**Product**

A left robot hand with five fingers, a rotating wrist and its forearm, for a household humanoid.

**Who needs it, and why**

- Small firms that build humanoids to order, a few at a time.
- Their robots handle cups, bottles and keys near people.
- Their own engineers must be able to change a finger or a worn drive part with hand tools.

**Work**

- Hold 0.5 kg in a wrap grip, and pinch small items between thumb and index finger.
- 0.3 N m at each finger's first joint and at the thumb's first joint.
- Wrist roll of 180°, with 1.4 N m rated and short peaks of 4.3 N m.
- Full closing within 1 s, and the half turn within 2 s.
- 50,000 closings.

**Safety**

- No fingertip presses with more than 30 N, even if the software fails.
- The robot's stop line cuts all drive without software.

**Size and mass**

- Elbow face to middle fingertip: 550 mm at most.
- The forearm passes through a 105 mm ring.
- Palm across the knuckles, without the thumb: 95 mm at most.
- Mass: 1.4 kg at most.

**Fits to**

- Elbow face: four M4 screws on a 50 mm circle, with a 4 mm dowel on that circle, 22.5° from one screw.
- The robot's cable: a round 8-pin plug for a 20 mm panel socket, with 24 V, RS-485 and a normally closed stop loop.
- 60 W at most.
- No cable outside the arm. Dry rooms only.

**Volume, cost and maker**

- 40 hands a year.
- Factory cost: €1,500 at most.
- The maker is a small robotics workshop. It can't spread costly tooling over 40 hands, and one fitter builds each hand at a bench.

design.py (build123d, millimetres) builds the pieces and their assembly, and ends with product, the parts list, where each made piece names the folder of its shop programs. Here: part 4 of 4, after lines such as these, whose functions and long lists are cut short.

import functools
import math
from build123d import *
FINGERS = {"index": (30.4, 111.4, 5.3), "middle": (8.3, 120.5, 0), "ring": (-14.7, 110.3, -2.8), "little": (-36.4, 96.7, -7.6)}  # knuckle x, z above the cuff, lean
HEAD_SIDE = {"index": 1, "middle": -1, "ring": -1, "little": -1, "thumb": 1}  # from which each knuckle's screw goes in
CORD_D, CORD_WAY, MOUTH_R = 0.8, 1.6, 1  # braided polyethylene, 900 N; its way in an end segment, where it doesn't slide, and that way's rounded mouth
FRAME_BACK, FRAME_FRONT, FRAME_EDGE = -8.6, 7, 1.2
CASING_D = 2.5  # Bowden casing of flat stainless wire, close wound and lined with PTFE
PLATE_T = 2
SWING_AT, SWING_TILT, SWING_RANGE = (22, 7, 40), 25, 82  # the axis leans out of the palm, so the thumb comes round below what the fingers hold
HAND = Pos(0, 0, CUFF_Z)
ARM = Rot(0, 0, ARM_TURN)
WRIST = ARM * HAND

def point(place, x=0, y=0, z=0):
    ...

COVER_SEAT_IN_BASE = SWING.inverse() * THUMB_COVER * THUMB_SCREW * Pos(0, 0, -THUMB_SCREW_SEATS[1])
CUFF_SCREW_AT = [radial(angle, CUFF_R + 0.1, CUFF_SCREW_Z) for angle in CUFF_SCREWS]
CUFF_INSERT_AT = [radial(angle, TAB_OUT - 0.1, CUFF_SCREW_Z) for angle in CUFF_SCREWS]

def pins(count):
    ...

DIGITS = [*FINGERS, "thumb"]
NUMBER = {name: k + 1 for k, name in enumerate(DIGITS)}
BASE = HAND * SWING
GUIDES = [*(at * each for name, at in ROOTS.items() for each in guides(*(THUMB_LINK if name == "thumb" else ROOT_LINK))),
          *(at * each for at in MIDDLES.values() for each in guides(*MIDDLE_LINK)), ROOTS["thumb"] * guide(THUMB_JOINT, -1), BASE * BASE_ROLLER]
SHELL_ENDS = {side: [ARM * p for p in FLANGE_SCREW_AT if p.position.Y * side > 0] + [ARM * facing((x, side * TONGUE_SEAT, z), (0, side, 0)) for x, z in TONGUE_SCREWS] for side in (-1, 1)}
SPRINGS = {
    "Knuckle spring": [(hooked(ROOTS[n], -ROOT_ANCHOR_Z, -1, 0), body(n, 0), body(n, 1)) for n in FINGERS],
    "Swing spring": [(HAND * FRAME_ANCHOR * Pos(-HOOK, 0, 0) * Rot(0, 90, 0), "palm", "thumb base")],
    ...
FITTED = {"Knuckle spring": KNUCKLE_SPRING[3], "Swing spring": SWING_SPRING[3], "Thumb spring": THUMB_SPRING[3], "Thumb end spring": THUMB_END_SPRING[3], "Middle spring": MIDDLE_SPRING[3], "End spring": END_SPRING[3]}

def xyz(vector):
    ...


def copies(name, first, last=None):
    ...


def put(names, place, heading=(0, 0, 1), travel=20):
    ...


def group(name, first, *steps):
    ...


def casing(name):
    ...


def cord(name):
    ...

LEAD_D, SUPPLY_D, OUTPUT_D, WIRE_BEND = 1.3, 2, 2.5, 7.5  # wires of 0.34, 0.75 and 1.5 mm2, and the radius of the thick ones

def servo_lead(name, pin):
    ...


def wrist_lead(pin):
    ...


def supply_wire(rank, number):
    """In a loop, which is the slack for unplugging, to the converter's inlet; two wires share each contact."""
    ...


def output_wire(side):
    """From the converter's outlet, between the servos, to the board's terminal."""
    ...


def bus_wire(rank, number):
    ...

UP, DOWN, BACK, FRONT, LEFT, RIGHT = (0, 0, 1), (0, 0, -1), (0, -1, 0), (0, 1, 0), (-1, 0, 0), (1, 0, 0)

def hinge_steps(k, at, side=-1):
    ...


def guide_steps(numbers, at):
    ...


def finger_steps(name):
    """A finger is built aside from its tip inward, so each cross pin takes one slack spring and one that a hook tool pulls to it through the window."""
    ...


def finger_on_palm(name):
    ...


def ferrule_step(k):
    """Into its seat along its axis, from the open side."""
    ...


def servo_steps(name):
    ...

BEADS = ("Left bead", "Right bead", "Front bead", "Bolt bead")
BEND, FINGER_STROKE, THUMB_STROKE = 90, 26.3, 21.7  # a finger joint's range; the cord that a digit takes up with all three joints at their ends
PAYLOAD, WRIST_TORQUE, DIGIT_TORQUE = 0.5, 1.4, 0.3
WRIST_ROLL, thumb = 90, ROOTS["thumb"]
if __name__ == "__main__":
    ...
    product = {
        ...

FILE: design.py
        # A digit's rated torque takes 60 N of cord on the shortest lever, with spring and hinge friction; 70% or more arrives through the casing, so the spool pulls 86 N.
        # That is 0.56 N m, 18% of the servo's stall: its bridge chops 0.7 A at 18% duty, and it draws 0.12 A and gives off 0.9 W, which it sheds for as long as the grip lasts.
        # A servo draws 0.3 A while it closes a free digit, and 0.83 A when its clutch slips at speed, at 1.2 times the rated pull. The controller takes a rise of 0.3 A as contact, stops it there, and then holds it to 0.12 A.
        # The wrist's rated torque is 17% of its servo's stall through 33:12 (0.12 A, 0.9 W), and its peak 52% (1.1 A, for 2 s). The controller lets go slowly if its own temperature sensor passes 55 C.
        "drives": [
            {"joint": "wrist roll", "by": ["Wrist servo-1", "Wrist servo output-1"], "rated": WRIST_TORQUE, "peak": 4.3, "speed": 130},
            *({"joint": f"{name} knuckle", "by": [f"Servo-{NUMBER[name]}", f"Servo output-{NUMBER[name]}"], "rated": DIGIT_TORQUE, "peak": 1.2 * DIGIT_TORQUE, "speed": 180} for name in FINGERS),
            {"joint": "thumb swing", "by": ["Servo-5", "Servo output-5"], "rated": DIGIT_TORQUE, "peak": 1.2 * DIGIT_TORQUE, "speed": 140},
        ],
        "tools": [{"on": "Palm pad-1", "at": xyz(point(HAND, 0, FRAME_FRONT + PLATE_T + 5, 80)), "payload_kg": PAYLOAD}],
        "springs": [{"copy": f"{name}-{k}", "from": [a, xyz(at.position)], "to": [b, xyz(point(at, 0, 0, FITTED[name]))]} for name, each in SPRINGS.items() for k, (at, a, b) in enumerate(each, 1)],
        # 24 V, 10 A from a fused outlet of the robot: socket pins 3 and 8 (+), 2 and 1 (-), four wires and a keyed plug to the converter.
        # 7.4 V, 25 A peak from the converter, which limits its current and doesn't cut out: a keyed plug and two wires to the board's terminal, its 10 A fuse and its soft-starting rail switch;
        # from there the six servos (4 A each at stall), each by its own 2 A slow fuse, its three-wire lead and plug, and back through its own shunt.
        # 3.3 V, 0.1 A from the board's regulator, behind a 0.5 A fuse: the controller, which gives each servo its pulse and reads its shunt, its watchdog and the RS-485 driver. Each servo reads its own potentiometer; there is no brake.
        # Socket pins 4 and 5 (the robot's stop button, normally closed) and 6 and 7 (RS-485): four wires to the bus plug.
        # The stop loop carries plus to the rail switch: opened or earthed, it cuts all six servos, and the rail stays off until the robot tells the controller to start it again.
        # The watchdog does the same when the controller has not answered the robot for 1.6 s.
        "cables": [
            *({"d": SUPPLY_D, "finish": "red plastic" if rank < 2 else "black plastic", "through": supply_wire(rank, number)} for rank, number in enumerate((3, 8, 2, 1))),
            *({"d": OUTPUT_D, "finish": finish, "through": output_wire(side)} for side, finish in ((1, "red plastic"), (-1, "black plastic"))),
            *({"d": LEAD_D, "finish": f"{colour} plastic", "through": bus_wire(rank, 4 + rank)} for rank, colour in enumerate(("yellow", "yellow", "green", "white"))),
            *({"d": LEAD_D, "finish": f"{colour} plastic", "through": wrist_lead(pin) if name == "wrist" else servo_lead(name, pin)} for name in (*DIGITS, "wrist") for pin, colour in zip(pins(3), ("brown", "red", "orange"))),
            *({"d": CORD_D, "finish": "#b4c0d4 plastic", "through": cord(name)} for name in DIGITS),
            *({"d": CASING_D, "finish": "stainless steel", "through": casing(name)} for name in DIGITS),  # Bowden casings of close-wound flat wire, PTFE-lined
        ],
        # Casings and cords are threaded once the wrist bolt is in, before the palm plate; each cord is tied at its tip, wound on and knotted with its servo at 0.
        # The wrist servo goes in last and finds its place on the pinion's socket before its screws are tightened. The converter's wires are soldered and screwed on at the bench.
        "order": [
            *(step for name in FINGERS for step in finger_steps(name)),
            group("thumb", "Thumb end-1", put("Thumb end spring-1", thumb, DOWN), put(["Hook pin-5", "Tie pin-5"], thumb, LEFT),
                  put("Thumb segment-1", thumb, DOWN, 35), *hinge_steps(14, thumb), put("Thumb spring-1", thumb, DOWN, 30), put("Anchor pin-5", thumb, LEFT),
                  put("Thumb base-1", thumb, DOWN, 30), *hinge_steps(5, thumb, HEAD_SIDE["thumb"]), put("Anchor pin-10", thumb, RIGHT), *guide_steps([9, 10, 19], thumb),
                  put("Roller-20", GUIDES[19], (1, 1, 0)), put("Guide pin-20", GUIDES[19]),
                  put("Thumb cover insert-1", BASE * COVER_SEAT_IN_BASE), put("Swing spring-1", BASE, LEFT), put("Anchor pin-11", BASE, DOWN), put("Fingertip-5", thumb), put("Grip pad-1", thumb, FRONT)),
            group("hand", "Palm frame-1", put([*copies("Spring insert", 1, 4), *copies("Cover insert", 1, 3)], HAND, BACK), put(copies("Plate insert", 1, 3), HAND, FRONT), *(ferrule_step(k) for k in range(6, 11)),
                  *(step for name in ("middle", "ring", "little", "index") for step in finger_on_palm(name)),
                  put("@thumb", BASE, RIGHT, 55), put("Swing pin-1", BASE, UP, 40), put("Anchor pin-12", HAND, BACK),
                  put("Thumb cover-1", BASE * COVER_SEAT_IN_BASE), put("Thumb cover screw-1", BASE * COVER_SEAT_IN_BASE)),
            group("cuff", "Cuff-1", put(copies("Retainer insert", 1, 3), HAND, DOWN, 30), *(put(f"Cuff insert-{k}", WRIST * at) for k, at in enumerate(CUFF_INSERT_AT, 1)), put("Wrist bush-1", HAND),
                  put(["Wrist bearing outer ring-1", "Wrist bearing inner ring-1"], HAND, DOWN, 30), put("Bearing retainer-1", HAND, DOWN, 30), put(copies("Retainer screw", 1, 3), HAND, DOWN, 30),
                  put("Wrist shaft-1", HAND, UP, 35), put("Bearing circlip-1", HAND, DOWN, 25), put("Wrist gear-1", HAND, DOWN), put("Gear circlip-1", HAND, DOWN)),
            group("wrist", "Wrist housing-1", put(copies("Tongue insert", 1, 2), ARM, BACK), put(copies("Tongue insert", 3, 4), ARM, FRONT),
                  put(["Lower pinion bearing outer ring-1", "Lower pinion bearing inner ring-1"], HAND, UP, 30), put(["Pinion bearing outer ring-1", "Pinion bearing inner ring-1"], HAND), put("Wrist pinion-1", HAND, UP, 35),
                  put(["Wrist servo-1", "Wrist servo output-1"], HAND, DOWN, 60), put(copies("Servo screw", 21, 24), HAND, DOWN, 55),
                  put("@cuff", HAND), *(put(f"Cuff screw-{k}", WRIST * at) for k, at in enumerate(CUFF_SCREW_AT, 1))),
            group("bed", "Servo bed-1", *(ferrule_step(k) for k in (1, 3, 2, 4, 5)), *(step for name in DIGITS for step in servo_steps(name))),
            group("board", "Controller board-1", put([*copies("Servo header", 1, 6), "Bus header-1"], ARM, FRONT)),
            {"put": ["Base flange-1"]},
            put(["Socket shell-1", "Socket insert-1", "Socket pins-1"], HAND), put("Socket nut-1", HAND, DOWN),
            put("Forearm shell-1", ARM, BACK, 45), *(put(f"Shell end screw-{k}", SHELL_ENDS[-1][k - 1]) for k in (1, 2)),
            put([*copies("Shell insert", 1, 6), *copies("Bed insert", 1, 4), *copies("Board insert", 1, 4)], ARM, FRONT, 30),
            put(copies("Converter insert", 1, 2), ARM, FRONT, 45),
            {"put": ["Converter-1"], "path": [xyz(point(ARM, 0, 1, 0)), [0, 0, 35], xyz(point(ARM, 0, 40, 0))]}, put(copies("Converter screw", 1, 2), ARM, FRONT, 45),
            put("@board", ARM, FRONT, 30), put(copies("Board screw", 1, 4), ARM, FRONT, 30), put(copies("Power plug", 1, 2), ARM, FRONT, 45),
            put("@bed", ARM, FRONT, 45), put(copies("Bed screw", 1, 4), ARM, FRONT, 30),
            put("@wrist", HAND), put(copies("Shell end screw", 3, 4), ARM, BACK),
            {"put": [*copies("Servo plug", 1, 6), "Bus plug-1"], "path": [xyz(point(ARM, 0, 9, 0)), [0, 0, -5], xyz(point(ARM, 0, 30, 0))]},
            put("@hand", HAND), put("Bolt sleeve-1", HAND, LEFT), put("Wrist bolt-1", HAND, LEFT, 50),
            put("Palm plate-1", HAND, FRONT), put(copies("Plate screw", 1, 3), HAND, FRONT), put("Palm pad-1", HAND, FRONT),
            {"put": [f"{name}-1" for name in BEADS], "in_place": "poured"},
            put("Back cover-1", HAND, BACK), put(copies("Cover screw", 1, 3), HAND, BACK),
            put("Forearm cover-1", ARM, FRONT, 45), put(copies("Shell screw", 1, 6), ARM, FRONT, 45), *(put(f"Shell end screw-{k}", at) for k, at in enumerate(SHELL_ENDS[1], 5)),
        ],
        "show": [
            {"move": {"wrist roll": -85}, "seconds": 0.8},
            {"move": {"index knuckle": BEND, "thumb swing": SWING_RANGE}, "seconds": 1},  # pinch
            {"move": {"middle knuckle": 80, "ring knuckle": 80, "little knuckle": 80}, "seconds": 0.7},
            {"move": {"wrist roll": 85}, "seconds": 1.3},
            {"move": {"index knuckle": 0}, "seconds": 0.6},  # point
            {"move": {"index knuckle": 55, "middle knuckle": 45, "ring knuckle": 45, "little knuckle": 45}, "seconds": 0.6},  # wrap grip
            {"move": {"wrist roll": 0, "thumb swing": 0, **{f"{name} knuckle": 0 for name in FINGERS}}, "seconds": 1},
        ],
        "spec": {"grams": 1100, "volts": 24, "watts": 60, "mates": [["Base flange-1", "PCD 50"]],
                 "loads": [{"on": "Palm pad-1", "newtons": 9.81 * PAYLOAD, "way": list(BACK)}, {"joint": "wrist roll", "newton_metres": WRIST_TORQUE},
                           {"joint": "middle knuckle", "newton_metres": DIGIT_TORQUE}, {"joint": "thumb swing", "newton_metres": DIGIT_TORQUE}]},
    }
